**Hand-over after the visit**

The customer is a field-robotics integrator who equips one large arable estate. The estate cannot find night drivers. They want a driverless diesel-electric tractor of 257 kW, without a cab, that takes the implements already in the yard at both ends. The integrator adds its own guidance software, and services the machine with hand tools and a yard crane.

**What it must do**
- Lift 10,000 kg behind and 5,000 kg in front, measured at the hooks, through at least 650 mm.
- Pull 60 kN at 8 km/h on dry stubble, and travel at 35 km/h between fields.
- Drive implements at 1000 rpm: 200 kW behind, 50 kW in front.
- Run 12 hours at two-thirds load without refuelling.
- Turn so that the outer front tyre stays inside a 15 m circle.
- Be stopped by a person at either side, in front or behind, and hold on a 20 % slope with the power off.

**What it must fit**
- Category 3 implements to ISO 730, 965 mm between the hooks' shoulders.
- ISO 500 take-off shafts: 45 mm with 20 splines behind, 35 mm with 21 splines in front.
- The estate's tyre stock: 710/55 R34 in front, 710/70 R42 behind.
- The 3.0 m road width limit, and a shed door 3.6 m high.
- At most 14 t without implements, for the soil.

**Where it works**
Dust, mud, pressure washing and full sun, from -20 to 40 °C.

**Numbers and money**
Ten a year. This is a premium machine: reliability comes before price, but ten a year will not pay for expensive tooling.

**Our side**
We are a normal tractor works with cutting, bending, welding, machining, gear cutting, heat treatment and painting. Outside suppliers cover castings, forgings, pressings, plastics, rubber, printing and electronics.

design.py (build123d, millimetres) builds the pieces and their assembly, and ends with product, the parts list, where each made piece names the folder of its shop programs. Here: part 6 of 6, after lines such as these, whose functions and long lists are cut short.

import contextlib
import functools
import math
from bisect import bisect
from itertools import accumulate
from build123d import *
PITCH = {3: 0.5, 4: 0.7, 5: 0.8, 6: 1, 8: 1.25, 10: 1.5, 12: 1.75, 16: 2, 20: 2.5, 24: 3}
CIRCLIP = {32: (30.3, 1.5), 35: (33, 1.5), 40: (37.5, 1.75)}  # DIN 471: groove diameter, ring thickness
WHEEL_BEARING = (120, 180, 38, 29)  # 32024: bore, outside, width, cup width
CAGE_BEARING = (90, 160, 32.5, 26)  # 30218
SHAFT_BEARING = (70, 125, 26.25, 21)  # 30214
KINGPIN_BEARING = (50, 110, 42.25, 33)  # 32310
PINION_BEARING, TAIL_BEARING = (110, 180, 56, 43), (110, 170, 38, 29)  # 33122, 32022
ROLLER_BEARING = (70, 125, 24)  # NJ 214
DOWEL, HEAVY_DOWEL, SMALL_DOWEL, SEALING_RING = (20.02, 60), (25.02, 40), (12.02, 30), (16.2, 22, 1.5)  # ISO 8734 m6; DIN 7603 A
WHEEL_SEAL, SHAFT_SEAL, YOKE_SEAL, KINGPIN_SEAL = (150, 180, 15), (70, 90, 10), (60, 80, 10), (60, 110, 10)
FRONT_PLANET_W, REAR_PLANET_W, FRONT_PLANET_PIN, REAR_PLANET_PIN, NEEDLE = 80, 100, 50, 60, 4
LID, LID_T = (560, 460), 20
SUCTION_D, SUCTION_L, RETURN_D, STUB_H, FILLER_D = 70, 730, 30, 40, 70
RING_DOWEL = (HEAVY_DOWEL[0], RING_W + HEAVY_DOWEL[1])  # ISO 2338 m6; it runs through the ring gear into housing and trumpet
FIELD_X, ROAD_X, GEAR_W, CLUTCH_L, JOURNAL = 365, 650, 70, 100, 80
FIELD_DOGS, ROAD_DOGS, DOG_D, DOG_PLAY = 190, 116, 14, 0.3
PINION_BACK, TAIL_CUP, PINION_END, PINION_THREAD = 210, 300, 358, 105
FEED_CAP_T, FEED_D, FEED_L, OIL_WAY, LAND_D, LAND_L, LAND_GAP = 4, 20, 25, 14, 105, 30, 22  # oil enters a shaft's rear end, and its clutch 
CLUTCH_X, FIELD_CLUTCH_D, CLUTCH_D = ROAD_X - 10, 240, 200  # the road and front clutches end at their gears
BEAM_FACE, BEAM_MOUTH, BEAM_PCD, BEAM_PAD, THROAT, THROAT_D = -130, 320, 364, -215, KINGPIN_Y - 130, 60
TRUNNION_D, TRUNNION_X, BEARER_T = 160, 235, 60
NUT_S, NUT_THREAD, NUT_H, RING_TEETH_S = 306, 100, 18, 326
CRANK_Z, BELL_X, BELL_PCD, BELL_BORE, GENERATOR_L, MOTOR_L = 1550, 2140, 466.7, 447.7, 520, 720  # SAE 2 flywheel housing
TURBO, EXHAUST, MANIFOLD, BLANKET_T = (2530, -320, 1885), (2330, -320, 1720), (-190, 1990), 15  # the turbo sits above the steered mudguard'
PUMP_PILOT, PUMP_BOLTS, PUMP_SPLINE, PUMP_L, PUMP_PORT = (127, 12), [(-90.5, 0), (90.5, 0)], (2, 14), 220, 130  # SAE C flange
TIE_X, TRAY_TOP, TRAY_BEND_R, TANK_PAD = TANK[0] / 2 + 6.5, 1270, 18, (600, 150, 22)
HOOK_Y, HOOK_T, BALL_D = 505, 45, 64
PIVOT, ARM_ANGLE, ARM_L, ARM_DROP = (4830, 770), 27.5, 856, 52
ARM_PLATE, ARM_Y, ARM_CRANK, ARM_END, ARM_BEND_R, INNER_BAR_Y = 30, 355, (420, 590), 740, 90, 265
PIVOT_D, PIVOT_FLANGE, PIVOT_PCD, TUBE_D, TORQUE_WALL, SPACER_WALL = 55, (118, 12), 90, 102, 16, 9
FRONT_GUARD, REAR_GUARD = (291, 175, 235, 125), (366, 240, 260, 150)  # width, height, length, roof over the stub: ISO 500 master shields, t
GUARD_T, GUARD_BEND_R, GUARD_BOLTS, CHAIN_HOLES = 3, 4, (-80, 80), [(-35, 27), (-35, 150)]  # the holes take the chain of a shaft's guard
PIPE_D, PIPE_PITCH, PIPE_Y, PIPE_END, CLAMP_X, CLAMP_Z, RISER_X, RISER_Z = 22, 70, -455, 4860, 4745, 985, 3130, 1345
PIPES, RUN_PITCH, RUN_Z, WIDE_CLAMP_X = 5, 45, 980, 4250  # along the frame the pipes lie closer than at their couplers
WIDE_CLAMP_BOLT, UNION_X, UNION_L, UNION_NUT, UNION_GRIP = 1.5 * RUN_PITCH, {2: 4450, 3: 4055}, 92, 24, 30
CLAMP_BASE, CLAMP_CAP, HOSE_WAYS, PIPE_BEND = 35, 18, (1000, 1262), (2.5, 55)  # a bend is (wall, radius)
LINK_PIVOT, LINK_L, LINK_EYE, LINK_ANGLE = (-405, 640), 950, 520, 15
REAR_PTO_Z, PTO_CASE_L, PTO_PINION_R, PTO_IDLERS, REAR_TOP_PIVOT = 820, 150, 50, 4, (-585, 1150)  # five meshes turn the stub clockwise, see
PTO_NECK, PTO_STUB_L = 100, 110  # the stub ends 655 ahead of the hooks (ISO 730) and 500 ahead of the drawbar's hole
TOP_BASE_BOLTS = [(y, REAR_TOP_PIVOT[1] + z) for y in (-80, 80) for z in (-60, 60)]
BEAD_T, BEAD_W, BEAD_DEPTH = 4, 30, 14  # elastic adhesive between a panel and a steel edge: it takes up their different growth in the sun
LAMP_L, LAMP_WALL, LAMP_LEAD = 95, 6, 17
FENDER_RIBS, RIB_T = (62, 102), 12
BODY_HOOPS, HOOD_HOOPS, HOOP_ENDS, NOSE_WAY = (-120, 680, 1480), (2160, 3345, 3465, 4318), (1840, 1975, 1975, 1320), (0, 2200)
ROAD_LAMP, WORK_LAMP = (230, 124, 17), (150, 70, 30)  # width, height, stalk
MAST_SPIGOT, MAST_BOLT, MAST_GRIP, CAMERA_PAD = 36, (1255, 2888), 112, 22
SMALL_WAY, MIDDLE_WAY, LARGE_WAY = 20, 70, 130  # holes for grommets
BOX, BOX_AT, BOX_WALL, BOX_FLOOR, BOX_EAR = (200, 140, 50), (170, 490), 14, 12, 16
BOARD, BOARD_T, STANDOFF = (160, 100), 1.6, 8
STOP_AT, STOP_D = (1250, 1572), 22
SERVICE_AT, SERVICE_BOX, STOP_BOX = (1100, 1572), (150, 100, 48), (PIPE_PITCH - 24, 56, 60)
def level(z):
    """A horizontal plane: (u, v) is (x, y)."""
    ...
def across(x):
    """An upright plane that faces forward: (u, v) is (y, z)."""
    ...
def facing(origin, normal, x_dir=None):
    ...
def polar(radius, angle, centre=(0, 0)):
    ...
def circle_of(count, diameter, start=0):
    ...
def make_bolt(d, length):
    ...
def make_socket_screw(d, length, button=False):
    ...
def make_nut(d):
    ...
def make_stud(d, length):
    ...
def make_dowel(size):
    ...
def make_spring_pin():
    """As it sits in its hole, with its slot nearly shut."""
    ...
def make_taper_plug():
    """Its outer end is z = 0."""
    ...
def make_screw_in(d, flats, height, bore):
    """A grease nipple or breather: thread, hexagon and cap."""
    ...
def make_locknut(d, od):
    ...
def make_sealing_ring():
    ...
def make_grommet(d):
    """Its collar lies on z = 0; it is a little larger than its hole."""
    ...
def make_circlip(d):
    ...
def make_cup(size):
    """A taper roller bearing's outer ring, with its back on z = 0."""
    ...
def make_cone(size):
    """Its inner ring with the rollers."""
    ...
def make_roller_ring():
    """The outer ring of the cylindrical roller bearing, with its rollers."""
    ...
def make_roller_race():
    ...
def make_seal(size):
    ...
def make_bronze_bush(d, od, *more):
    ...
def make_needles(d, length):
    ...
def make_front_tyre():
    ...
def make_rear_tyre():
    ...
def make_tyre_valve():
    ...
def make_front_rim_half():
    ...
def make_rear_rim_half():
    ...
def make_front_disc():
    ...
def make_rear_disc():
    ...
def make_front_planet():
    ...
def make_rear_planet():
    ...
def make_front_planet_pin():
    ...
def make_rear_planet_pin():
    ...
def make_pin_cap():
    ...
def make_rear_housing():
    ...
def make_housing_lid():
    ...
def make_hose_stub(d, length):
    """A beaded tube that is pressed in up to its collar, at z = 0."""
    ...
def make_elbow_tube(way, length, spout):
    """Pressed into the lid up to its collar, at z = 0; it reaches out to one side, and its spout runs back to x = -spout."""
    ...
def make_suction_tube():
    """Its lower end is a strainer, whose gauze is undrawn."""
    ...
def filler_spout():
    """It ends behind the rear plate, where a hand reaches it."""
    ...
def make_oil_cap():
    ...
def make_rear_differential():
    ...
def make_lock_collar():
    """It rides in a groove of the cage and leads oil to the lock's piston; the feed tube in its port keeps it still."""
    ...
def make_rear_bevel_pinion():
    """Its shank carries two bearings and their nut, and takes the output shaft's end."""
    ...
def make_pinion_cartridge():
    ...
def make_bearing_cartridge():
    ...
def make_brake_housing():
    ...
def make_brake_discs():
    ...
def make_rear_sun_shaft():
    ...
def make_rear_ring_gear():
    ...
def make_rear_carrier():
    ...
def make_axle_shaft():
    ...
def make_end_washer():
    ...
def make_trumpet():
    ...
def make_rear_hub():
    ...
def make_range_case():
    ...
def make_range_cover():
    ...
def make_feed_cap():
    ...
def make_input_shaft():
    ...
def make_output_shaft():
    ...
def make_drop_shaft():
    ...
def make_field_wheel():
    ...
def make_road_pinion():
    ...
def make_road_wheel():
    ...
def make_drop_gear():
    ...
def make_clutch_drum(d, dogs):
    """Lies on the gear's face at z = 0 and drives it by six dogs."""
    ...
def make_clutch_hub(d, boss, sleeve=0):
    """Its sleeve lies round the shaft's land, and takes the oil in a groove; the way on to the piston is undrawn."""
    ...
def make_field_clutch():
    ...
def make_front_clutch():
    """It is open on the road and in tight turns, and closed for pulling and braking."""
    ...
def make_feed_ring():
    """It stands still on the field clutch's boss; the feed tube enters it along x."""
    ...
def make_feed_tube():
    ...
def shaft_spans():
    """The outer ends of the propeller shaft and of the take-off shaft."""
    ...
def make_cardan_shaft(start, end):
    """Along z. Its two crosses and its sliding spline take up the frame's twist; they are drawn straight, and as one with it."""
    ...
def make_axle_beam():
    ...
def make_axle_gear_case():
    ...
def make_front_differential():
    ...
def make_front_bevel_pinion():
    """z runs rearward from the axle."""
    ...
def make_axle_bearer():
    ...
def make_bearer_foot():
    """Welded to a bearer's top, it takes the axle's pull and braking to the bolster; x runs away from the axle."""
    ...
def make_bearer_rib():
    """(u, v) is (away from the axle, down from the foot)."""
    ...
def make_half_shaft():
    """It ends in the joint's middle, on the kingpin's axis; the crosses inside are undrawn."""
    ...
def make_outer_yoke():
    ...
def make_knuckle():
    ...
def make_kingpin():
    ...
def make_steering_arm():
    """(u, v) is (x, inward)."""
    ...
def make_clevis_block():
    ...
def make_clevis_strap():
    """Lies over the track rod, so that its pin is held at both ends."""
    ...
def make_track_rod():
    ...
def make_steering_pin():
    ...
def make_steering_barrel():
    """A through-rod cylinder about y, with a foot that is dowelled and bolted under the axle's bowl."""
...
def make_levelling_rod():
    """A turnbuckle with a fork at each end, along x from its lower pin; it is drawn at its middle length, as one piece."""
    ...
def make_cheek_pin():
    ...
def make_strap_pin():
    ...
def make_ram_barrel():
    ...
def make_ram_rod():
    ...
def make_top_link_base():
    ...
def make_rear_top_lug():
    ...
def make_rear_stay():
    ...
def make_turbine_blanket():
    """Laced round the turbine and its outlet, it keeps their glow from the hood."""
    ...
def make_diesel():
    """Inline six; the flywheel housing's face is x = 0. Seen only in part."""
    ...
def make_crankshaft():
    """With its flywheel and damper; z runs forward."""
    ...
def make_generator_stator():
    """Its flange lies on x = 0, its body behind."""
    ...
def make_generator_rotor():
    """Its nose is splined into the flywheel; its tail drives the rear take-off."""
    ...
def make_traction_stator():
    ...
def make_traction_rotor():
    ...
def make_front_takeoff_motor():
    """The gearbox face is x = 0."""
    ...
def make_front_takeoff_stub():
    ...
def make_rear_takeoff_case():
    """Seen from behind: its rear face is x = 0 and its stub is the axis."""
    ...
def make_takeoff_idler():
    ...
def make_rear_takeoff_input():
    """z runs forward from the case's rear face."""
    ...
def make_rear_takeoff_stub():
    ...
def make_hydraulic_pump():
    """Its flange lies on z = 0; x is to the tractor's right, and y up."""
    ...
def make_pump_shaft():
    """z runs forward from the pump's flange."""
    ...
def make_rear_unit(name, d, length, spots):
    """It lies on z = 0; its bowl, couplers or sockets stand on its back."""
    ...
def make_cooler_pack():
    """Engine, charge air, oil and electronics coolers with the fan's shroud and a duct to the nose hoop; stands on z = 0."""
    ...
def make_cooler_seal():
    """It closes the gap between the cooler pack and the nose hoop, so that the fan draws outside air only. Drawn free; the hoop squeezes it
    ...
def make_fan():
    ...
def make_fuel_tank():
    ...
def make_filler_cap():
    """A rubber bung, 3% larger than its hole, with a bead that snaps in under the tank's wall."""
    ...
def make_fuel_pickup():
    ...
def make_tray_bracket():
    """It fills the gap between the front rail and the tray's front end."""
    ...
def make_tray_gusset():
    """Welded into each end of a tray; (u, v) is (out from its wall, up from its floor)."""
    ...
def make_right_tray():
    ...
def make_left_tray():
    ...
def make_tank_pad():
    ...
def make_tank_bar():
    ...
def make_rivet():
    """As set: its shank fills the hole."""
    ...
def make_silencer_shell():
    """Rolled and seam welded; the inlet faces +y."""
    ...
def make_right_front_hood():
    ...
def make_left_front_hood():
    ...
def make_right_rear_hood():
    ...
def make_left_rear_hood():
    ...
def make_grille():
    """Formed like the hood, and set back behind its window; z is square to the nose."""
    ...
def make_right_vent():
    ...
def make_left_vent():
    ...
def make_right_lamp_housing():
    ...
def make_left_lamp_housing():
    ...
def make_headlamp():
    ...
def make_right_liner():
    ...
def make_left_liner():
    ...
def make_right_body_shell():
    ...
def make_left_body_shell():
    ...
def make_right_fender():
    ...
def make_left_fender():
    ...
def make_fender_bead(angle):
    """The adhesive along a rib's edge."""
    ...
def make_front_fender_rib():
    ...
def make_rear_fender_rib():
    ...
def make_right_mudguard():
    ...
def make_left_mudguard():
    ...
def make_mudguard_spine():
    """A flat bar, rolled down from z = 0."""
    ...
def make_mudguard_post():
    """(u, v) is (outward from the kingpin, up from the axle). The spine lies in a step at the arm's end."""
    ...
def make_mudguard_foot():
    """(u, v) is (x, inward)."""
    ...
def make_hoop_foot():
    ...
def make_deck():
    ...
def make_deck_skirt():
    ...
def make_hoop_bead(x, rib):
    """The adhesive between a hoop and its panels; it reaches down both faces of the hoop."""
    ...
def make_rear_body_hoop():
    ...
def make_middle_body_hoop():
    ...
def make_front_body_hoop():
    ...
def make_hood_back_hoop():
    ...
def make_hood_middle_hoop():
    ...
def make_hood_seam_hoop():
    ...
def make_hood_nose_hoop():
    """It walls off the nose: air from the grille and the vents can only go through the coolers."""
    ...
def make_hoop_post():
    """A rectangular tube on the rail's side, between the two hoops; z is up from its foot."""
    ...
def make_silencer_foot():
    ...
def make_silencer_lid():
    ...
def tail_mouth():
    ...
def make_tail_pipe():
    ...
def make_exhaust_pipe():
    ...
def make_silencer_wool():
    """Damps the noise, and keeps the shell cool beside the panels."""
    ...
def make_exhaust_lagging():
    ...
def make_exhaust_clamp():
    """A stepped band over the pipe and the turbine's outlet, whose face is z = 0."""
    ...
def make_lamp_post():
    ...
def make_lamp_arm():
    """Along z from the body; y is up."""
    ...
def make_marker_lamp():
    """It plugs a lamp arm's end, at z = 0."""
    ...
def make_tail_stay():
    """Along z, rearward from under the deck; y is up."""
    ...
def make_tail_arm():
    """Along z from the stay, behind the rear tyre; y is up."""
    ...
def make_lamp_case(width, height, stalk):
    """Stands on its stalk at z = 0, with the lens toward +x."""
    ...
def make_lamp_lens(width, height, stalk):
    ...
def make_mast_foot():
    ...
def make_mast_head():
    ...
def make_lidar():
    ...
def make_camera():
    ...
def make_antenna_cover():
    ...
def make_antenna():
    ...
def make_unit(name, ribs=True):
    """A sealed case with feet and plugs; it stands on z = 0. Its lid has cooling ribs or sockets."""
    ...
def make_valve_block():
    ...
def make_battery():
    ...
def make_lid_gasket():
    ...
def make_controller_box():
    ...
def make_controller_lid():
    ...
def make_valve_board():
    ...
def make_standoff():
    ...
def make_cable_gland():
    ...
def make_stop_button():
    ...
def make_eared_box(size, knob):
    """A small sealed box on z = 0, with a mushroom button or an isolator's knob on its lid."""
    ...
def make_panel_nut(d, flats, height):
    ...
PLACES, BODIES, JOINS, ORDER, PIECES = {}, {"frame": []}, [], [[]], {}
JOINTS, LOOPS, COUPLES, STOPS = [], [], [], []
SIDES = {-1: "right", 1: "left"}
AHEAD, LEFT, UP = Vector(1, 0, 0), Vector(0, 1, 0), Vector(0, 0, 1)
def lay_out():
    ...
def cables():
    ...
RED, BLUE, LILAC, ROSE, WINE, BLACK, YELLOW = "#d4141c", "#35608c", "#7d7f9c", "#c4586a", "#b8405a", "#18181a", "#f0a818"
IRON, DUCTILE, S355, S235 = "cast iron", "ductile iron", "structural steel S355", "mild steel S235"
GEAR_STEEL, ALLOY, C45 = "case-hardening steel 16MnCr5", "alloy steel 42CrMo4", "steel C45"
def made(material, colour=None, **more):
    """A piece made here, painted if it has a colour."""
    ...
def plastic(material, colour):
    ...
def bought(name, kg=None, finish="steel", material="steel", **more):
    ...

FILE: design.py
def threads(d, plane, spots, depth, male=False, pitch=None):
    """Threads that run down from a plane."""
    return [{"male": male, "d": d, "pitch": pitch or PITCH[d], **{end: [round(v, 3) for v in plane.from_local_coords((*spot, z))] for end, z in (("from", 0), ("to", -depth))}} for spot in spots]


def copies(name, piece, entry):
    PIECES[name] = entry if "bought" in entry else {"folder": name.lower().replace(" ", "_"), **entry}
    return [place * piece for place in PLACES[name]]


def bolts(d, length, kind="Bolt", **more):
    return copies(f"{kind} M{d}x{length}", make_bolt(d, length), {"bought": f"ISO4017 M{d}x{length}", **more})


def socket_screws(d, length):
    return copies(f"Screw M{d}x{length}", make_socket_screw(d, length), {"bought": f"ISO4762 M{d}x{length}"})


def taper(number, size, kg):
    return bought(f"tapered roller bearing {size[0]} x {size[1]} x {size[2]}, type {number}", kg)


def circlip(d):
    groove, t = CIRCLIP[d]
    return bought(f"shaft circlip DIN 471 {d} x {t}, groove {groove} x {t + 0.1:.2f}", finish="blackened steel", material="spring steel")


def lip_seal(size):
    return bought("radial shaft seal {} x {} x {}, NBR".format(*size), finish="black rubber", material="rubber NBR")


def grommet(d):
    return bought(f"rubber grommet for a {d} mm hole", finish="black rubber", material="rubber NBR")


def bronze(name):
    return bought(name, finish="bronze", material="phosphor bronze")


def adhesive():
    return bought(ADHESIVE, finish="black rubber", material="polyurethane rubber")


def guard_threads(size, x=0):
    return threads(10, level(size[3]), [(x + 18, y) for y in GUARD_BOLTS], 20)


def needles(d, length):
    return bought(f"needle roller bearing {d} x {d + 2 * NEEDLE} x {length}")


PAINTED = f"{RED} paint"
LAMP_STUD = threads(12, Plane.XY, [(0, 0)], 75, male=True)
REAR_GEARS = "spiral bevel gearbox set 37:10 with locking differential"
FRONT_GEARS = "front axle bevel gearbox 24:7 with limited-slip differential and two double-jointed steering shafts"
BRAKE = "wet disc brake 6000 N m, spring applied, oil released"
FIELD_CLUTCH, ROAD_CLUTCH = "wet multi-plate clutch 6000 N m with oil feed ring", "wet multi-plate clutch 2000 N m, fed through its shaft"
ROLLERS = "cylindrical roller bearing {} x {} x {}, type NJ 214".format(*ROLLER_BEARING)
CARDAN = "telescopic cardan shaft 3500 N m, balanced, with splined yokes, set to {} long"
UNION = "straight union for 22 mm pipe, ISO 8434-1, with cutting rings and nuts"
PUMP = "load-sensing piston pump 85 cm3, 160 l/min at 200 bar, SAE C flange, inlet 64"
ADHESIVE = f"elastic polyurethane adhesive, bead {BEAD_W} wide"
MOTOR = "induction traction motor 214 kW 800 V, 1410 N m, 3600 rpm, liquid cooled, with speed sensor"
DIESEL = "diesel engine, inline six motor of 8.9 l, 257 kW at 2100 rpm, with lagged manifold, air cleaner, 24 V starter and controller"
GENERATOR = "induction generator 257 kW 800 V, liquid cooled, with through shaft"
STEERING = "through-rod steering cylinder 90/50 x 280, 200 bar, with position sensor 5 V, ratiometric"
LIFT = "hydraulic cylinder 90/40 x 260, 200 bar, with position sensor 5 V, ratiometric"
RAM = "hydraulic cylinder 125/56 x 270, 200 bar, with position sensor 5 V, ratiometric"
REAR_TAKEOFF = "take-off gearbox 2.1:1 with wet clutch, ISO 500 type 3 stub"
FRONT_TAKEOFF = "planetary gear motor 55 kW 800 V, 1000 rpm, ISO 500 type 2 stub"
COOLER = "cooler pack for water, charge air and oil, with coolant pump and guarded fan motor 800 V 11 kW"
ROAD_LIGHT, TAIL_LIGHT, WORK_LIGHT = "road lamp 24 V 25 W LED", "tail, brake and turn lamp with reflector, 24 V 8 W LED", "work lamp 24 V 36 W LED"

if __name__ == "__main__":
    lay_out()
    assembly = Compound(children=[
        *copies("Rear housing", make_rear_housing(), made(IRON, RED)),  # Rear housing
        *copies("Housing lid", make_housing_lid(), made(S355, RED)),  # Housing lid
        *copies("Suction tube", make_suction_tube(), bought("suction tube 70 with 125 micron strainer and elbow", 4.5, "zinc steel")),  # Suction tube
        *copies("Filler tube", make_elbow_tube(-1, LID_T + 10, filler_spout()), bought("filler neck 70 with elbow", 3, "zinc steel")),  # Filler tube
        *copies("Oil cap", make_oil_cap(), bought("vented oil filler cap for a 64 mm neck", 0.15, "black rubber", "rubber NBR")),  # Oil cap
        *copies("Return stub", make_hose_stub(RETURN_D, 60), bought("return tube 30 x 60 with hose stub", None, "zinc steel")),  # Return stub
        *copies("Rear differential", make_rear_differential(), bought(REAR_GEARS, 95)),  # Rear differential
        *copies("Lock collar", make_lock_collar(), bought(REAR_GEARS, 3)),  # Lock collar
        *copies("Rear bevel pinion", make_rear_bevel_pinion(), bought(REAR_GEARS, 8, threads=threads(PINION_THREAD, level(PINION_END), [(0, 0)], NUT_H + 4, True, 2))),  # Rear bevel pinion
        *copies("Pinion cartridge", make_pinion_cartridge(), made(S355)),  # Pinion cartridge
        *copies("Pinion nut", make_locknut(PINION_THREAD, 140), bought("locknut KM21 M105x2, self-locking", 0.85, threads=threads(PINION_THREAD, level(NUT_H), [(0, 0)], NUT_H, pitch=2))),  # Pinion nut
        *copies("Bearing cartridge", make_bearing_cartridge(), made(S355)),  # Bearing cartridge
        *copies("Brake housing", make_brake_housing(), bought(BRAKE, 14)),  # Brake housing
        *copies("Brake discs", make_brake_discs(), bought(BRAKE, 7)),  # Brake discs
        *copies("Rear sun shaft", make_rear_sun_shaft(), made(GEAR_STEEL)),  # Rear sun shaft
        *copies("Rear planet", make_rear_planet(), made(GEAR_STEEL)),  # Rear planet
        *copies("Rear planet pin", make_rear_planet_pin(), made(GEAR_STEEL)),  # Rear planet pin
        *copies("Pin cap", make_pin_cap(), made(C45, RED)),  # Pin cap
        *copies("Rear ring gear", make_rear_ring_gear(), made(ALLOY, RED)),  # Rear ring gear
        *copies("Rear carrier", make_rear_carrier(), made(ALLOY)),  # Rear carrier
        *copies("Trumpet", make_trumpet(), made(DUCTILE, RED)),  # Trumpet
        *copies("Axle shaft", make_axle_shaft(), made(ALLOY)),  # Axle shaft
        *copies("End washer", make_end_washer(), made(C45, RED)),  # End washer
        *copies("Rear hub", make_rear_hub(), made(DUCTILE, RED)),  # Rear hub
        *copies("Range case", make_range_case(), made(IRON, RED)),  # Range case
        *copies("Range cover", make_range_cover(), made(S355, RED)),  # Range cover
        *copies("Input shaft", make_input_shaft(), made(GEAR_STEEL)),  # Input shaft
        *copies("Output shaft", make_output_shaft(), made(GEAR_STEEL)),  # Output shaft
        *copies("Drop shaft", make_drop_shaft(), made(GEAR_STEEL)),  # Drop shaft
        *copies("Field wheel", make_field_wheel(), made(GEAR_STEEL)),  # Field wheel
        *copies("Road pinion", make_road_pinion(), made(GEAR_STEEL)),  # Road pinion
        *copies("Road wheel", make_road_wheel(), made(GEAR_STEEL)),  # Road wheel
        *copies("Drop gear", make_drop_gear(), made(GEAR_STEEL)),  # Drop gear
        *copies("Feed cap", make_feed_cap(), made(C45)),  # Feed cap
        *copies("Field clutch", make_field_clutch(), bought(FIELD_CLUTCH, 28)),  # Field clutch
        *copies("Feed ring", make_feed_ring(), bought(FIELD_CLUTCH, 2)),  # Feed ring
        *copies("Feed tube", make_feed_tube(), bought("oil transfer tube 16 with O-ring and hose stub", None, "zinc steel")),  # Feed tube
        *copies("Front clutch", make_front_clutch(), bought("front drive " + ROAD_CLUTCH, 19)),  # Front clutch
        *copies("Road clutch drum", make_clutch_drum(CLUTCH_D, ROAD_DOGS), bought(ROAD_CLUTCH, 10)),  # Road clutch drum
        *copies("Road clutch hub", make_clutch_hub(CLUTCH_D, LAND_GAP, LAND_L), bought(ROAD_CLUTCH, 9)),  # Road clutch hub
        *copies("Traction stator", make_traction_stator(), bought(MOTOR, 460, PAINTED)),  # Traction stator
        *copies("Traction rotor", make_traction_rotor(), bought(MOTOR, 190)),  # Traction rotor
        *copies("Propeller shaft", make_cardan_shaft(*shaft_spans()[0]), bought(CARDAN.format(1880), 32, PAINTED)),  # Propeller shaft
        *copies("Takeoff shaft", make_cardan_shaft(*shaft_spans()[1]), bought(CARDAN.format(1900), 32, PAINTED)),  # Takeoff shaft
        *copies("Rear rail", make_rear_rail(), made(S355, RED)),  # Rear rail
        *copies("Bulkhead", make_bulkhead(), made(S355, RED)),  # Bulkhead
        *copies("Front rail", make_front_rail(), made(S355, RED)),  # Front rail
        *copies("Hoop post", make_hoop_post(), made(S355, RED)),  # Hoop post
        *copies("Tray bracket", make_tray_bracket(), made(S355, RED)),  # Tray bracket
        *copies("Bolster", make_bolster(), made(S355, RED)),  # Bolster
        *copies("Nose plate", make_nose_plate(), made(S355, RED)),  # Nose plate
        *copies("Axle beam", make_axle_beam(), made(DUCTILE, RED)),  # Axle beam
        *copies("Axle gear case", make_axle_gear_case(), bought(FRONT_GEARS, 52, PAINTED, IRON)),  # Axle gear case
        *copies("Front differential", make_front_differential(), bought(FRONT_GEARS, 30)),  # Front differential
        *copies("Front bevel pinion", make_front_bevel_pinion(), bought(FRONT_GEARS, 9)),  # Front bevel pinion
        *copies("Axle bearer", make_axle_bearer(), made(S355, RED)),  # Axle bearer
        *copies("Bearer foot", make_bearer_foot(), made(S355, RED)),  # Bearer foot
        *copies("Bearer rib", make_bearer_rib(), made(S355, RED)),  # Bearer rib
        *copies("Taper plug", make_taper_plug(), bought("hexagon socket pipe plug DIN 906 M16", None, "zinc steel", threads=threads(16, Plane.XY, [(0, 0)], 10, True))),  # Taper plug
        *copies("Breather", make_screw_in(10, 17, 28, 4), bought("axle breather M10", None, "brass", "brass", threads=threads(10, Plane.XY, [(0, 0)], 10, True))),  # Breather
        *copies("Grease nipple", make_screw_in(8, 9, 12, 2), bought("grease nipple DIN 71412 A M8", None, "zinc steel", threads=threads(8, Plane.XY, [(0, 0)], 8, True))),  # Grease nipple
        *copies("Half shaft", make_half_shaft(), bought(FRONT_GEARS, 13)),  # Half shaft
        *copies("Outer yoke", make_outer_yoke(), bought(FRONT_GEARS, 6)),  # Outer yoke
        *copies("Knuckle", make_knuckle(), made(DUCTILE, RED)),  # Knuckle
        *copies("Kingpin", make_kingpin(), made(ALLOY, RED)),  # Kingpin
        *copies("Steering arm", make_steering_arm(), made(S355, RED)),  # Steering arm
        *copies("Clevis block", make_clevis_block(), made(S355, RED)),  # Clevis block
        *copies("Clevis strap", make_clevis_strap(), made(S355, RED)),  # Clevis strap
        *copies("Dowel", make_dowel(DOWEL), bought("hardened dowel pin 20 m6 x 60, ISO 8734")),  # Dowel
        *copies("Heavy dowel", make_dowel(HEAVY_DOWEL), bought("hardened dowel pin 25 m6 x 40, ISO 8734")),  # Heavy dowel
        *copies("Ring dowel", make_dowel(RING_DOWEL), bought("dowel pin 25 m6 x 180, ISO 2338")),  # Ring dowel
        *copies("Spring pin", make_spring_pin(), bought("slotted spring pin 25 x 40, heavy duty, ISO 8752", finish="blackened steel", material="spring steel")),  # Spring pin
        *copies("Small dowel", make_dowel(SMALL_DOWEL), bought("hardened dowel pin 12 m6 x 30, ISO 8734")),  # Small dowel
        *copies("Spindle", make_spindle(), made(ALLOY, threads=threads(NUT_THREAD, level(NUT_S + NUT_H + 2), [(0, 0)], NUT_H - 2, True, 2))),  # Spindle
        *copies("Front hub", make_front_hub(), made(DUCTILE, RED)),  # Front hub
        *copies("Front ring gear", make_front_ring_gear(), made(ALLOY)),  # Front ring gear
        *copies("Hub nut", make_locknut(NUT_THREAD, 130), bought("locknut KM20 M100x2, self-locking", 0.7, threads=threads(NUT_THREAD, level(NUT_H), [(0, 0)], NUT_H, pitch=2))),  # Hub nut
        *copies("Front sun shaft", make_front_sun_shaft(), made(GEAR_STEEL)),  # Front sun shaft
        *copies("Front planet", make_front_planet(), made(GEAR_STEEL)),  # Front planet
        *copies("Front planet pin", make_front_planet_pin(), made(GEAR_STEEL)),  # Front planet pin
        *copies("Hub cover", make_hub_cover(), made(DUCTILE, RED)),  # Hub cover
        *copies("Steering barrel", make_steering_barrel(), bought(STEERING, 27, PAINTED)),  # Steering barrel
        *copies("Steering rod", make_steering_rod(), bought(STEERING, 15, "chrome")),  # Steering rod
        *copies("Track rod", make_track_rod(), made(S355, RED)),  # Track rod
        *copies("Steering pin", make_steering_pin(), made(ALLOY, finish="zinc steel")),  # Steering pin
        *copies("Rear rim half", make_rear_rim_half(), made(S235, RED)),  # Rear rim half
        *copies("Rear disc", make_rear_disc(), made(S235, RED)),  # Rear disc
        *copies("Rear tyre", make_rear_tyre(), bought("tractor tyre 710/70 R42", 390, "black rubber", "rubber")),  # Rear tyre
        *copies("Front rim half", make_front_rim_half(), made(S235, RED)),  # Front rim half
        *copies("Front disc", make_front_disc(), made(S235, RED)),  # Front disc
        *copies("Front tyre", make_front_tyre(), bought("tractor tyre 710/55 R34", 230, "black rubber", "rubber")),  # Front tyre
        *copies("Tyre valve", make_tyre_valve(), bought("tubeless air and water valve TR618A", 0.05, "black rubber", "rubber EPDM")),  # Tyre valve
        *copies("Diesel", make_diesel(), bought(DIESEL, 690, PAINTED, IRON, threads=threads(10, facing((0, 0, 0), -AHEAD, -LEFT), circle_of(12, BELL_PCD, 15), 22))),  # Diesel
        *copies("Crankshaft", make_crankshaft(), bought(DIESEL, 130, "blackened steel")),  # Crankshaft
        *copies("Generator stator", make_generator_stator(), bought(GENERATOR, 400, PAINTED)),  # Generator stator
        *copies("Generator rotor", make_generator_rotor(), bought(GENERATOR, 180)),  # Generator rotor
        *copies("Hydraulic pump", make_hydraulic_pump(), bought(PUMP, 34, f"{BLACK} paint", IRON)),  # Hydraulic pump
        *copies("Pump shaft", make_pump_shaft(), bought(PUMP, 2)),  # Pump shaft

        *copies("Oil filter", make_rear_unit("Oil filter", 90, 150, [(0, 0)]), bought("pressure filter 10 micron, 250 bar, 200 l/min, with bypass and indicator", 11, f"{BLACK} paint", IRON)),  # Oil filter
        *copies("Rear valves", make_rear_unit("Rear valves", 40, 45, [(0, 124), *((u, v) for u in (-30, 30) for v in range(-120, 61, 60))]), bought("four CAN spool valves 24 V and a trailer brake valve, with ISO 7241-A and ISO 5676 couplers", 28, f"{BLACK} paint", IRON)),  # Rear valves
        *copies("Implement sockets", make_rear_unit("Implement sockets", 66, 35, [(0, -48), (0, 48)]), bought("socket box, ISO 11783 and ISO 1724, with 12 V converter", 1.5, "black plastic", "PA6")),  # Implement sockets
        *copies("Cooler pack", make_cooler_pack(), bought(COOLER, 110, f"{BLACK} paint", "aluminium")),  # Cooler pack
        *copies("Fan", make_fan(), bought(COOLER, 9, "black plastic", "PA6-GF30")),  # Fan
        *copies("Cooler seal", make_cooler_seal(), bought("self-adhesive EPDM foam strip 25 x 15", None, "black foam", "EPDM foam")),  # Cooler seal
        *copies("Rear plate", make_rear_plate(), made(S355, RED)),  # Rear plate
        *copies("Drawbar", make_drawbar(), made(S355, RED)),  # Drawbar
        *copies("Drawbar pad", make_drawbar_pad(), made(S355, RED)),  # Drawbar pad
        *copies("Stabiliser lug", make_stabiliser_lug(), made(S355, RED)),  # Stabiliser lug
        *copies("Inner cheek", make_inner_cheek(), made(S355, RED)),  # Inner cheek
        *copies("Outer cheek", make_outer_cheek(), made(S355, RED)),  # Outer cheek
        *copies("Rear takeoff case", make_rear_takeoff_case(), bought(REAR_TAKEOFF, 110, PAINTED, IRON, threads=guard_threads(REAR_GUARD, PTO_NECK) + threads(16, across(0), [(y, z - REAR_PTO_Z) for y, z in TOP_BASE_BOLTS + [(y, CRANK_Z) for y, _ in PUMP_BOLTS]], 26))),  # Rear takeoff case
        *copies("Rear takeoff input", make_rear_takeoff_input(), bought(REAR_TAKEOFF, 9)),  # Rear takeoff input
        *copies("Takeoff idler", make_takeoff_idler(), bought(REAR_TAKEOFF, 10)),  # Takeoff idler
        *copies("Rear takeoff stub", make_rear_takeoff_stub(), bought(REAR_TAKEOFF, 15)),  # Rear takeoff stub
        *copies("Rear guard", make_rear_guard(), made(S235, YELLOW)),  # Rear guard
        *copies("Front guard", make_front_guard(), made(S235, YELLOW)),  # Front guard
        *copies("Top link base", make_top_link_base(), made(S355, RED)),  # Top link base
        *copies("Rear top lug", make_rear_top_lug(), made(S355, RED)),  # Rear top lug
        *copies("Rear stay", make_rear_stay(), made(S355, RED)),  # Rear stay
        *copies("Top link", make_top_link(), bought("top link, category 3, with stowing clip", 14, PAINTED)),  # Top link
        *copies("Top link pin", make_top_link_pin(), made(ALLOY, finish="zinc steel")),  # Top link pin
        *copies("Clip pin", make_clip_pin(), bought("detent pin 12 x 40 with ring", None, "stainless steel", "stainless steel")),  # Clip pin
        *copies("Rockshaft", make_rockshaft(), made(S355, RED)),  # Rockshaft
        *copies("Lift arm", make_lift_arm(), made(S355, RED)),  # Lift arm
        *copies("Pivot pin", make_pivot_pin(), made(ALLOY, RED)),  # Pivot pin
        *copies("Lower link", make_lower_link(), made(S355, RED)),  # Lower link
        *copies("Hook", make_hook(), bought("weld-on lower link hook, category 3", 7, PAINTED, S355)),  # Hook
        *copies("Ball end", make_ball_end(), bought("weld-on ball end, bore 40", 3.2, PAINTED, S355)),  # Ball end
        *copies("Stabiliser", make_stabiliser(), bought("turnbuckle stabiliser with ball eyes, category 3", 7, PAINTED)),  # Stabiliser
        *copies("Levelling rod", make_levelling_rod(), bought("turnbuckle lift rod with forks, category 3, 100 of travel each way", 26, PAINTED)),  # Levelling rod
        *copies("Ram barrel", make_ram_barrel(), bought(RAM, 16, PAINTED)),  # Ram barrel
        *copies("Ram rod", make_ram_rod(), bought(RAM, 15, "chrome")),  # Ram rod
        *copies("Cheek pin", make_cheek_pin(), made(ALLOY, finish="zinc steel")),  # Cheek pin
        *copies("Strap pin", make_strap_pin(), made(ALLOY, finish="zinc steel")),  # Strap pin
        *copies("Hitch back plate", make_hitch_back_plate(), made(S355, RED)),  # Hitch back plate
        *copies("Side plate", make_side_plate(), made(S355, RED)),  # Side plate
        *copies("Top beam", make_top_beam(), made(S355, RED)),  # Top beam
        *copies("Front stay", make_front_stay(), made(S355, RED)),  # Front stay
        *copies("Lift lug", make_lift_lug(), made(S355, RED)),  # Lift lug
        *copies("Top link lug", make_top_link_lug(), made(S355, RED)),  # Top link lug
        *copies("Shelf", make_shelf(), made(S355, RED)),  # Shelf
        *copies("Hitch floor", make_hitch_floor(), made(S355, RED)),  # Hitch floor
        *copies("Takeoff plate", make_takeoff_plate(), made(S355, RED)),  # Takeoff plate
        *copies("Front takeoff motor", make_front_takeoff_motor(), bought(FRONT_TAKEOFF, 125, PAINTED, threads=guard_threads(FRONT_GUARD))),  # Front takeoff motor
        *copies("Front takeoff stub", make_front_takeoff_stub(), bought(FRONT_TAKEOFF, 4)),  # Front takeoff stub
        *copies("Front torque tube", make_front_torque_tube(), made(S355, RED)),  # Front torque tube
        *copies("Inner bar", make_inner_bar(), made(S355, RED)),  # Inner bar
        *copies("Right arm", make_right_arm(), made(S355, RED)),  # Right arm
        *copies("Left arm", make_left_arm(), made(S355, RED)),  # Left arm
        *copies("Chain eye", make_chain_eye(), made(S355, RED)),  # Chain eye
        *copies("Arm spacer", make_arm_spacer(), made(S355, RED)),  # Arm spacer
        *copies("Lift barrel", make_lift_barrel(), bought(LIFT, 15, PAINTED)),  # Lift barrel
        *copies("Lift rod", make_lift_rod(), bought(LIFT, 9, "chrome")),  # Lift rod
        *copies("Upper lift pin", make_upper_lift_pin(), made(ALLOY, RED)),  # Upper lift pin
        *copies("Lower lift pin", make_lower_lift_pin(), made(ALLOY, RED)),  # Lower lift pin
        *copies("Lower pipe", make_oil_pipe(0), made(S235, RED)),  # Lower pipe
        *copies("Middle pipe", make_oil_pipe(1), made(S235, RED)),  # Middle pipe
        *copies("Upper pipe", make_oil_pipe(2), made(S235, RED)),  # Upper pipe
        *copies("Upper pipe end", make_oil_pipe(2, front=True), made(S235, RED)),  # Upper pipe end
        *copies("Raising pipe", make_oil_pipe(3), made(S235, RED)),  # Raising pipe
        *copies("Raising pipe end", make_oil_pipe(3, front=True), made(S235, RED)),  # Raising pipe end
        *copies("Lowering pipe", make_oil_pipe(4), made(S235, RED)),  # Lowering pipe
        *copies("Union", make_union(), bought(UNION, 0.5, "blackened steel")),  # Union
        *copies("Union nut", make_panel_nut(PIPE_D, 36, UNION_NUT), bought(UNION, 0.1, "zinc steel")),  # Union nut
        *copies("Wide clamp base", make_pipe_clamp(CLAMP_BASE, PIPES, RUN_PITCH), bought("fivefold pipe clamp for 22 mm, lower half", None, PAINTED, "aluminium")),  # Wide clamp base
        *copies("Wide clamp cap", make_pipe_clamp(CLAMP_CAP, PIPES, RUN_PITCH), bought("fivefold pipe clamp for 22 mm, upper half", None, PAINTED, "aluminium")),  # Wide clamp cap
        *copies("Clamp base", make_pipe_clamp(CLAMP_BASE, 3, PIPE_PITCH), bought("triple pipe clamp for 22 mm, lower half", None, PAINTED, "aluminium")),  # Clamp base
        *copies("Clamp cap", make_pipe_clamp(CLAMP_CAP, 3, PIPE_PITCH), bought("triple pipe clamp for 22 mm, upper half", None, PAINTED, "aluminium")),  # Clamp cap
        *copies("Coupler", make_coupler(), bought("push-pull hydraulic coupler ISO 7241-A 12.5, for 22 mm pipe", 0.5, "zinc steel")),  # Coupler
        *copies("Blue dust cap", make_dust_cap(56), bought("coupler dust cap, blue", None, "#1c58c8 plastic", "TPE")),  # Blue dust cap
        *copies("Green dust cap", make_dust_cap(56), bought("coupler dust cap, green", None, "#189858 plastic", "TPE")),  # Green dust cap
        *copies("White dust cap", make_dust_cap(56), bought("coupler dust cap, white", None, "white plastic", "TPE")),  # White dust cap
        *copies("Right tray", make_right_tray(), made(S355, BLACK)),  # Right tray
        *copies("Left tray", make_left_tray(), made(S355, BLACK)),  # Left tray
        *copies("Tray gusset", make_tray_gusset(), made(S355, BLACK)),  # Tray gusset
        *copies("Fuel tank", make_fuel_tank(), plastic("HDPE", BLACK)),  # Fuel tank
        *copies("Filler cap", make_filler_cap(), bought("vented filler cap for a 70 mm hole", 0.3, "black rubber", "rubber NBR")),  # Filler cap
        *copies("Fuel pickup", make_fuel_pickup(), bought("fuel pickup with return and level sender, in a bung for a 70 mm hole", 0.7, "black rubber", "rubber NBR")),  # Fuel pickup
        *copies("Tank pad", make_tank_pad(), bought("rubber pad {} x {} x {}".format(*TANK_PAD), None, "black rubber", "rubber NBR")),  # Tank pad
        *copies("Tank bar", make_tank_bar(), made(S355, BLACK)),  # Tank bar
        *copies("Deck", make_deck(), made(S355, BLACK)),  # Deck
        *copies("Deck skirt", make_deck_skirt(), made(S355, BLACK)),  # Deck skirt
        *copies("Front fender rib", make_front_fender_rib(), made(S355, BLACK)),  # Front fender rib
        *copies("Rear fender rib", make_rear_fender_rib(), made(S355, BLACK)),  # Rear fender rib
        *copies("Lamp post", make_lamp_post(), made(S235, BLACK)),  # Lamp post
        *copies("Lamp arm", make_lamp_arm(), made(S235, BLACK)),  # Lamp arm
        *copies("Tail stay", make_tail_stay(), made(S235, BLACK)),  # Tail stay
        *copies("Tail arm", make_tail_arm(), made(S235, BLACK)),  # Tail arm
        *copies("Silencer foot", make_silencer_foot(), made(S235, BLACK)),  # Silencer foot
        *copies("Silencer shell", make_silencer_shell(), made(S235, BLACK)),  # Silencer shell
        *copies("Silencer lid", make_silencer_lid(), made(S235, BLACK)),  # Silencer lid
        *copies("Tail pipe", make_tail_pipe(), made(S235, BLACK)),  # Tail pipe
        *copies("Exhaust pipe", make_exhaust_pipe(), made(S235, BLACK)),  # Exhaust pipe
        *copies("Silencer wool", make_silencer_wool(), bought("basalt wool liner 25 thick in perforated steel", 3.5, "grey felt", "basalt wool felt")),  # Silencer wool
        *copies("Rivet", make_rivet(), bought("closed blind rivet 6.4 x 30, stainless", None, "stainless steel", "stainless steel")),  # Rivet
        *copies("Exhaust lagging", make_exhaust_lagging(), bought("basalt exhaust tape, wound 12 thick", 1.2, "grey cloth", "basalt cloth")),  # Exhaust lagging
        *copies("Turbine blanket", make_turbine_blanket(), bought("basalt turbine blanket, 15 thick", 1.4, "grey cloth", "basalt cloth")),  # Turbine blanket
        *copies("Exhaust clamp", make_exhaust_clamp(), bought("stepped band clamp 102 to 124", 0.4, "stainless steel", "stainless steel")),  # Exhaust clamp
        *copies("Rear body hoop", make_rear_body_hoop(), made(S355, BLACK)),  # Rear body hoop
        *copies("Middle body hoop", make_middle_body_hoop(), made(S355, BLACK)),  # Middle body hoop
        *copies("Front body hoop", make_front_body_hoop(), made(S355, BLACK)),  # Front body hoop
        *copies("Hood back hoop", make_hood_back_hoop(), made(S355, BLACK)),  # Hood back hoop
        *copies("Hood middle hoop", make_hood_middle_hoop(), made(S355, RED)),  # Hood middle hoop
        *copies("Hood seam hoop", make_hood_seam_hoop(), made(S355, RED)),  # Hood seam hoop
        *copies("Hood nose hoop", make_hood_nose_hoop(), made(S355, BLACK)),  # Hood nose hoop
        *copies("Hoop foot", make_hoop_foot(), made(S355, BLACK)),  # Hoop foot
        *copies("Rear body bead", make_hoop_bead(BODY_HOOPS[0], make_rear_body_hoop()), adhesive()),  # Rear body bead
        *copies("Middle body bead", make_hoop_bead(BODY_HOOPS[1], make_middle_body_hoop()), adhesive()),  # Middle body bead
        *copies("Front body bead", make_hoop_bead(BODY_HOOPS[2], make_front_body_hoop()), adhesive()),  # Front body bead
        *copies("Hood back bead", make_hoop_bead(HOOD_HOOPS[0], make_hood_back_hoop()), adhesive()),  # Hood back bead
        *copies("Hood middle bead", make_hoop_bead(HOOD_HOOPS[1], make_hood_middle_hoop()), adhesive()),  # Hood middle bead
        *copies("Hood seam bead", make_hoop_bead(HOOD_HOOPS[2], make_hood_seam_hoop()), adhesive()),  # Hood seam bead
        *copies("Hood nose bead", make_hoop_bead(HOOD_HOOPS[3], make_hood_nose_hoop()), adhesive()),  # Hood nose bead
        *copies("Front fender bead", make_fender_bead(FENDER_RIBS[0]), adhesive()),  # Front fender bead
        *copies("Rear fender bead", make_fender_bead(FENDER_RIBS[1]), adhesive()),  # Rear fender bead
        *copies("Right front hood", make_right_front_hood(), plastic("ASA", BLUE)),  # Right front hood
        *copies("Left front hood", make_left_front_hood(), plastic("ASA", BLUE)),  # Left front hood
        *copies("Right rear hood", make_right_rear_hood(), plastic("ASA", LILAC)),  # Right rear hood
        *copies("Left rear hood", make_left_rear_hood(), plastic("ASA", LILAC)),  # Left rear hood
        *copies("Right body shell", make_right_body_shell(), plastic("ASA", ROSE)),  # Right body shell
        *copies("Left body shell", make_left_body_shell(), plastic("ASA", ROSE)),  # Left body shell
        *copies("Right fender", make_right_fender(), plastic("ASA", WINE)),  # Right fender
        *copies("Left fender", make_left_fender(), plastic("ASA", WINE)),  # Left fender
        *copies("Grille", make_grille(), plastic("ASA", BLACK)),  # Grille
        *copies("Right vent", make_right_vent(), plastic("ASA", BLACK)),  # Right vent
        *copies("Left vent", make_left_vent(), plastic("ASA", BLACK)),  # Left vent
        *copies("Right liner", make_right_liner(), plastic("ASA", BLACK)),  # Right liner
        *copies("Left liner", make_left_liner(), plastic("ASA", BLACK)),  # Left liner
        *copies("Right lamp housing", make_right_lamp_housing(), plastic("PA12", BLACK)),  # Right lamp housing
        *copies("Left lamp housing", make_left_lamp_housing(), plastic("PA12", BLACK)),  # Left lamp housing
        *copies("Headlamp", make_headlamp(), bought("headlamp module 80 mm, 24 V 18 W LED", 0.45, "#e8eef4 plastic", "aluminium", threads=threads(8, level(-LAMP_L), [(0, 0)], 16, True))),  # Headlamp
        *copies("Road lamp", make_lamp_case(*ROAD_LAMP), bought(ROAD_LIGHT, 1.1, "black plastic", "aluminium", threads=LAMP_STUD)),  # Road lamp
        *copies("Road lamp lens", make_lamp_lens(*ROAD_LAMP), bought(ROAD_LIGHT, 0.2, "#c8d0d8 plastic", "PC")),  # Road lamp lens
        *copies("Tail lamp", make_lamp_case(*ROAD_LAMP), bought(TAIL_LIGHT, 0.8, "black plastic", "aluminium", threads=LAMP_STUD)),  # Tail lamp
        *copies("Tail lamp lens", make_lamp_lens(*ROAD_LAMP), bought(TAIL_LIGHT, 0.2, "#c01818 plastic", "PC")),  # Tail lamp lens
        *copies("Work lamp", make_lamp_case(*WORK_LAMP), bought(WORK_LIGHT, 0.6, "black plastic", "aluminium", threads=LAMP_STUD)),  # Work lamp
        *copies("Work lamp lens", make_lamp_lens(*WORK_LAMP), bought(WORK_LIGHT, 0.06, "#c8d0d8 plastic", "PC")),  # Work lamp lens
        *copies("Marker lamp", make_marker_lamp(), bought("end outline marker lamp 24 V 1 W LED, with a plug for 50 x 60 tube", 0.1, "#e8eef4 plastic", "PC")),  # Marker lamp
        *copies("Mast foot", make_mast_foot(), plastic("PA12", "#8c9096")),  # Mast foot
        *copies("Mast head", make_mast_head(), plastic("PA12", "#8c9096")),  # Mast head
        *copies("Lidar", make_lidar(), bought("lidar, 16 channels, 24 V 8 W, IP67", 0.83, "#50545a paint", "aluminium", threads=threads(6, facing((0, 0, 0), -UP), [(0, 0)], 12))),  # Lidar
        *copies("Camera", make_camera(), bought("day and night camera, 24 V 4 W, IP67", 0.3, f"{BLACK} paint", "aluminium", threads=threads(16, Plane.XY, [(0, 0)], CAMERA_PAD + 10, True, 1.5))),  # Camera
        *copies("Camera nut", make_panel_nut(16, 24, 8), {"bought": "ISO4035 M16x1.5"}),  # Camera nut
        *copies("Antenna cover", make_antenna_cover(), plastic("PA12", "white")),  # Antenna cover
        *copies("Antenna", make_antenna(), bought("satellite and radio antenna, 5 V 0.2 W", 0.2, "white plastic", "ASA")),  # Antenna
        *copies("Mudguard foot", make_mudguard_foot(), made(S355, BLACK)),  # Mudguard foot
        *copies("Mudguard post", make_mudguard_post(), made(S355, BLACK)),  # Mudguard post
        *copies("Mudguard spine", make_mudguard_spine(), made(S355, BLACK)),  # Mudguard spine
        *copies("Right mudguard", make_right_mudguard(), plastic("ASA", BLACK)),  # Right mudguard
        *copies("Left mudguard", make_left_mudguard(), plastic("ASA", BLACK)),  # Left mudguard
        *copies("Traction converter", make_unit("Traction converter"), bought("traction converter 800 V 450 A, liquid cooled, IP67", 32, "aluminium", "aluminium")),  # Traction converter
        *copies("Generator converter", make_unit("Generator converter"), bought("generator converter 800 V 450 A, liquid cooled, IP67", 32, "aluminium", "aluminium")),  # Generator converter
        *copies("Auxiliary converter", make_unit("Auxiliary converter"), bought("twin auxiliary converter 800 V 120 A, liquid cooled, IP67", 12, "aluminium", "aluminium")),  # Auxiliary converter
        *copies("DC converter", make_unit("DC converter"), bought("two-way DC converter 800 V to 24 V 150 A, IP67", 8, "aluminium", "aluminium")),  # DC converter
        *copies("Guidance computer", make_unit("Guidance computer", ribs=False), bought("guidance computer with satellite receiver and radio stop, 24 V 60 W", 4.5, f"{BLACK} paint", "aluminium")),  # Guidance computer
        *copies("Contactor box", make_unit("Contactor box", ribs=False), bought("contactor and fuse box 800 V 500 A with insulation monitor, 24 V stop relay and fuses", 7, "#50545a paint", "aluminium")),  # Contactor box
        *copies("Valve block", make_valve_block(), bought("load-sensing valve block, 14 solenoids 24 V, 200 bar relief, 20 bar stage for clutches, lock and brakes", 42, f"{BLACK} paint", IRON)),  # Valve block
        *copies("Battery", make_battery(), bought("starter battery 24 V 100 Ah, in a case with feet", 54, "black plastic", "PP")),  # Battery
        *copies("Controller box", make_controller_box(), made("aluminium 6061-T6", finish="aluminium")),  # Controller box
        *copies("Controller lid", make_controller_lid(), made("aluminium 5052-H32", finish="aluminium")),  # Controller lid
        *copies("Lid gasket", make_lid_gasket(), bought("self-adhesive EPDM foam gasket 3.5 x 3", None, "black foam", "EPDM foam")),  # Lid gasket
        *copies("Valve board", make_valve_board(), made("FR4", finish="green")),  # Valve board
        *copies("Standoff", make_standoff(), bought("hexagon standoff M3 x 8, male and female", None, "brass", "brass", threads=threads(3, Plane.XY, [(0, 0)], 6, True) + threads(3, level(STANDOFF), [(0, 0)], 6))),  # Standoff
        *copies("Cable gland", make_cable_gland(), bought("cable gland M20x1.5", None, "black plastic", "PA6", threads=threads(20, Plane.XY, [(0, 0)], BOX_WALL, True, 1.5))),  # Cable gland
        *copies("Stop button", make_stop_button(), bought("emergency stop button 22 mm, two NC contacts, 24 V", 0.07, "#e01010 plastic", "PA6", threads=threads(STOP_D, Plane.XY, [(0, 0)], 20, True, 1))),  # Stop button
        *copies("Stop nut", make_panel_nut(STOP_D, 29, 6), bought("panel nut M22x1", None, "black plastic", "PA6", threads=threads(STOP_D, level(6), [(0, 0)], 6, pitch=1))),  # Stop nut
        *copies("Stop box", make_eared_box(STOP_BOX, 36), bought("emergency stop button in a box, two NC contacts, 24 V, IP67", 0.25, "#e01010 plastic", "PA6")),  # Stop box
        *copies("Service box", make_eared_box(SERVICE_BOX, 20), bought("battery isolator 24 V 250 A with fuses and jump posts, in a box, IP67", 1.2, "black plastic", "PA6")),  # Service box
        *copies("Wheel bearing cup", make_cup(WHEEL_BEARING), taper(32024, WHEEL_BEARING, 1.1)),  # Wheel bearing cup
        *copies("Wheel bearing cone", make_cone(WHEEL_BEARING), taper(32024, WHEEL_BEARING, 2.2)),  # Wheel bearing cone
        *copies("Cage bearing cup", make_cup(CAGE_BEARING), taper(30218, CAGE_BEARING, 0.9)),  # Cage bearing cup
        *copies("Cage bearing cone", make_cone(CAGE_BEARING), taper(30218, CAGE_BEARING, 1.7)),  # Cage bearing cone
        *copies("Shaft bearing cup", make_cup(SHAFT_BEARING), taper(30214, SHAFT_BEARING, 0.45)),  # Shaft bearing cup
        *copies("Shaft bearing cone", make_cone(SHAFT_BEARING), taper(30214, SHAFT_BEARING, 0.8)),  # Shaft bearing cone
        *copies("Kingpin bearing cup", make_cup(KINGPIN_BEARING), taper(32310, KINGPIN_BEARING, 0.65)),  # Kingpin bearing cup
        *copies("Kingpin bearing cone", make_cone(KINGPIN_BEARING), taper(32310, KINGPIN_BEARING, 1.2)),  # Kingpin bearing cone
        *copies("Pinion bearing cup", make_cup(PINION_BEARING), taper(33122, PINION_BEARING, 1.9)),  # Pinion bearing cup
        *copies("Pinion bearing cone", make_cone(PINION_BEARING), taper(33122, PINION_BEARING, 3.6)),  # Pinion bearing cone
        *copies("Tail bearing cup", make_cup(TAIL_BEARING), taper(32022, TAIL_BEARING, 1)),  # Tail bearing cup
        *copies("Tail bearing cone", make_cone(TAIL_BEARING), taper(32022, TAIL_BEARING, 2)),  # Tail bearing cone
        *copies("Roller bearing ring", make_roller_ring(), bought(ROLLERS, 0.85)),  # Roller bearing ring
        *copies("Roller bearing race", make_roller_race(), bought(ROLLERS, 0.3)),  # Roller bearing race
        *copies("Rear planet needles", make_needles(REAR_PLANET_PIN, REAR_PLANET_W), needles(REAR_PLANET_PIN, REAR_PLANET_W)),  # Rear planet needles
        *copies("Front planet needles", make_needles(FRONT_PLANET_PIN, FRONT_PLANET_W), needles(FRONT_PLANET_PIN, FRONT_PLANET_W)),  # Front planet needles
        *copies("Field wheel needles", make_needles(JOURNAL, 72), needles(JOURNAL, 72)),  # Field wheel needles
        *copies("Loose wheel needles", make_needles(JOURNAL, 85), needles(JOURNAL, 85)),  # Loose wheel needles
        *copies("Wheel seal", make_seal(WHEEL_SEAL), lip_seal(WHEEL_SEAL)),  # Wheel seal
        *copies("Shaft seal", make_seal(SHAFT_SEAL), lip_seal(SHAFT_SEAL)),  # Shaft seal
        *copies("Yoke seal", make_seal(YOKE_SEAL), lip_seal(YOKE_SEAL)),  # Yoke seal
        *copies("Kingpin seal", make_seal(KINGPIN_SEAL), lip_seal(KINGPIN_SEAL)),  # Kingpin seal
        *copies("Half shaft seal", make_seal((50, THROAT_D, 10)), lip_seal((50, THROAT_D, 10))),  # Half shaft seal
        *copies("Half shaft bush", make_bronze_bush(50, THROAT_D, 30), bronze("bronze bush 50 x 60 x 30")),  # Half shaft bush
        *copies("Spindle bush", make_bronze_bush(60, 65, 50), bronze("wrapped bronze bush 60 x 65 x 50")),  # Spindle bush
        *copies("Trunnion bush", make_bronze_bush(TRUNNION_D, TRUNNION_D + 5, BEARER_T, 195, 2.4), bronze("flanged bronze bush 160 x 165 x 60")),  # Trunnion bush
        *copies("Lift arm bush", make_bronze_bush(PIVOT_D, PIVOT_D + 5, HOOK_T), bronze("wrapped bronze bush 55 x 60 x 45")),  # Lift arm bush
        *copies("Arm bush", make_bronze_bush(PIVOT_D, PIVOT_D + 5, ARM_PLATE, 90, 4.7), bronze("flanged bronze bush 55 x 60 x 30")),  # Arm bush
        *copies("Circlip 32", make_circlip(32), circlip(32)),  # Circlip 32
        *copies("Circlip 35", make_circlip(35), circlip(35)),  # Circlip 35
        *copies("Circlip 40", make_circlip(40), circlip(40)),  # Circlip 40
        *copies("Sealing ring", make_sealing_ring(), bought("sealing ring DIN 7603 A 16 x 22 x 1.5", None, "copper", "copper")),  # Sealing ring
        *copies("Grommet 20", make_grommet(SMALL_WAY), grommet(SMALL_WAY)),  # Grommet 20
        *copies("Grommet 70", make_grommet(MIDDLE_WAY), grommet(MIDDLE_WAY)),  # Grommet 70
        *copies("Grommet 130", make_grommet(LARGE_WAY), grommet(LARGE_WAY)),  # Grommet 130
        *bolts(8, 16),  # Bolt M8x16
        *bolts(8, 20),  # Bolt M8x20
        *bolts(8, 65),  # Bolt M8x65
        *bolts(8, 80),  # Bolt M8x80
        *bolts(10, 16),  # Bolt M10x16
        *bolts(10, 20),  # Bolt M10x20
        *bolts(10, 30),  # Bolt M10x30
        *bolts(10, 35),  # Bolt M10x35
        *bolts(10, 60, finish=PAINTED),  # Bolt M10x60
        *bolts(10, 140),  # Bolt M10x140
        *bolts(12, 20),  # Bolt M12x20
        *bolts(12, 25, finish=PAINTED),  # Bolt M12x25
        *bolts(12, 30),  # Bolt M12x30
        *bolts(12, 35, finish=PAINTED),  # Bolt M12x35
        *bolts(12, 40),  # Bolt M12x40
        *bolts(16, 30, finish=PAINTED),  # Bolt M16x30
        *bolts(16, 35),  # Bolt M16x35
        *bolts(16, 40),  # Bolt M16x40
        *bolts(16, 45, finish=PAINTED),  # Bolt M16x45
        *bolts(16, 50, finish=PAINTED),  # Bolt M16x50
        *bolts(16, 55, finish=PAINTED),  # Bolt M16x55
        *bolts(16, 70, finish=PAINTED),  # Bolt M16x70
        *bolts(20, 25, finish=PAINTED),  # Bolt M20x25
        *bolts(20, 50, finish=PAINTED),  # Bolt M20x50
        *bolts(20, 55, finish=PAINTED),  # Bolt M20x55
        *bolts(20, 60),  # Bolt M20x60
        *bolts(20, 70, finish=PAINTED),  # Bolt M20x70
        *bolts(20, 110, finish=PAINTED),  # Bolt M20x110
        *bolts(20, 120),  # Bolt M20x120
        *bolts(20, 200, finish=PAINTED),  # Bolt M20x200
        *bolts(24, 50, finish=PAINTED),  # Bolt M24x50
        *bolts(24, 60, finish=PAINTED),  # Bolt M24x60
        *bolts(16, 25, "Oil plug", finish=PAINTED),  # Oil plug M16x25
        *bolts(20, 45, "Wheel bolt", finish=PAINTED),  # Wheel bolt M20x45
        *bolts(20, 70, "Wheel bolt", finish=PAINTED),  # Wheel bolt M20x70
        *socket_screws(3, 6),  # Screw M3x6
        *socket_screws(4, 12),  # Screw M4x12
        *socket_screws(6, 16),  # Screw M6x16
        *socket_screws(8, 120),  # Screw M8x120
        *socket_screws(16, 50),  # Screw M16x50
        *copies("Button screw M8x16", make_socket_screw(8, 16, button=True), {"bought": "ISO7380 M8x16", "finish": "blackened steel"}),  # Button screw M8x16
        *copies("Tie rod M12x880", make_stud(12, 880), {"bought": "ROD M12x880"}),  # Tie rod M12x880
        *copies("Nut M8", make_nut(8), {"bought": "ISO4032 M8"}),  # Nut M8
        *copies("Nut M10", make_nut(10), {"bought": "ISO4032 M10"}),  # Nut M10
        *copies("Nut M12", make_nut(12), {"bought": "ISO4032 M12"}),  # Nut M12
    ])

    product = {
        "name": "Driverless diesel-electric tractor",
        "yearly": 10,
        "pieces": PIECES,
        "bodies": BODIES,
        "joins": JOINS,
        "joints": JOINTS,
        "stops": STOPS,
        "loops": LOOPS,
        "couples": COUPLES,
        "rolls": {"along": [1, 0, 0], "driven_by": "right rear wheel",
                  "wheels": [[f"{side} {end.lower()} wheel", f"{end} tyre-{k + 1}"] for end in ("Rear", "Front") for k, side in enumerate(SIDES.values())]},
        "drives": [
            {"joint": "right rear wheel", "by": ["Traction stator-1", "Traction rotor-1"], "rated": 94000, "peak": 119000, "speed": 290, "brake": True},
            {"joint": "steering", "by": ["Steering barrel-1", "Steering rod-1"], "rated": 70000, "peak": 87000, "speed": 70},
            {"joint": "front hitch", "by": ["Lift barrel-1", "Lift rod-1"], "rated": 46000, "peak": 58000, "speed": 17},
            {"joint": "rear hitch", "by": ["Ram barrel-1", "Ram rod-1"], "rated": 74000, "peak": 107000, "speed": 27},
            {"joint": "rear take-off", "by": ["Diesel-1", "Crankshaft-1"], "rated": 2200, "peak": 2900, "speed": 6000},
            {"joint": "front take-off", "by": ["Front takeoff motor-1", "Front takeoff stub-1"], "rated": 525, "peak": 900, "speed": 6000},
            {"joint": "fan", "by": ["Cooler pack-1", "Fan-1"], "rated": 42, "peak": 60, "speed": 15000},
        ],
        "tools": [{"on": "Hook-3", "at": [polar(ARM_L, ARM_ANGLE, PIVOT)[0], 0, polar(ARM_L, ARM_ANGLE, PIVOT)[1]], "payload_kg": 5000},
                  {"on": "Hook-1", "at": [polar(LINK_L, 180 - LINK_ANGLE, LINK_PIVOT)[0], 0, polar(LINK_L, 180 - LINK_ANGLE, LINK_PIVOT)[1]], "payload_kg": 10000}],
        # Rails. 800 V, 320 A: generator, generator converter, contactor box; from there the traction converter (motor),
        # the auxiliary converter (front take-off 80 A, fan 16 A) and the DC converter.
        # 24 V, 150 A: DC converter and battery, fused in the contactor box; from there the diesel's starter and controller, the lamps,
        # the guidance computer (lidar, camera, antenna, CAN to converters and diesel) and the valve board (solenoids of steering,
        # hitches, the four clutches, differential lock and brakes; the cylinders' position sensors), the rear valves and the implement sockets
        # (each with CAN). The battery's feed passes the isolator on the left skirt. The five stop buttons are in series with the contactor's coil and
        # the valve board's supply: either one cuts every drive, and the brakes close by their springs. The 800 V circuit floats, with
        # its own fuses and an insulation monitor; every case is earthed to the frame by its cable's earth core, and the frame to the battery.
        "cables": cables(),
        # Each pair is set true and bolted at assembly, and its dowel holes are then reamed through the second piece into the first.
        "tolerances": {"together": [["Knuckle", "Steering arm"], ["Rear housing", "Rear ring gear"], ["Trumpet", "Rear ring gear"], ["Rear housing", "Range case"],
                                    ["Range case", "Range cover"], ["Front hub", "Hub cover"]]},
        "order": ORDER[0],
        "show": [{"move": {"front hitch": 50, "rear hitch": -50}, "seconds": 1.2},
                 {"move": {"right rear wheel": 90, "front take-off": 720, "rear take-off": 720, "fan": 1080}, "seconds": 2, "steady": True},
                 {"move": {"front hitch": 0, "rear hitch": 15}, "seconds": 1.2},
                 {"move": {"steering": 120, "right rear wheel": 115}, "seconds": 1},
                 {"move": {"steering": -120, "right rear wheel": 150}, "seconds": 1.2},
                 {"move": {"steering": 0, "rear hitch": 0}, "seconds": 0.6}],
        "spec": {"grams": 12_000_000,
                 "flows": [{"of": "exhaust gas", "bar": 0.1, "in": [EXHAUST[0] - 20, *EXHAUST[1:]], "out": tail_mouth(), "bore": 90}]},
    }
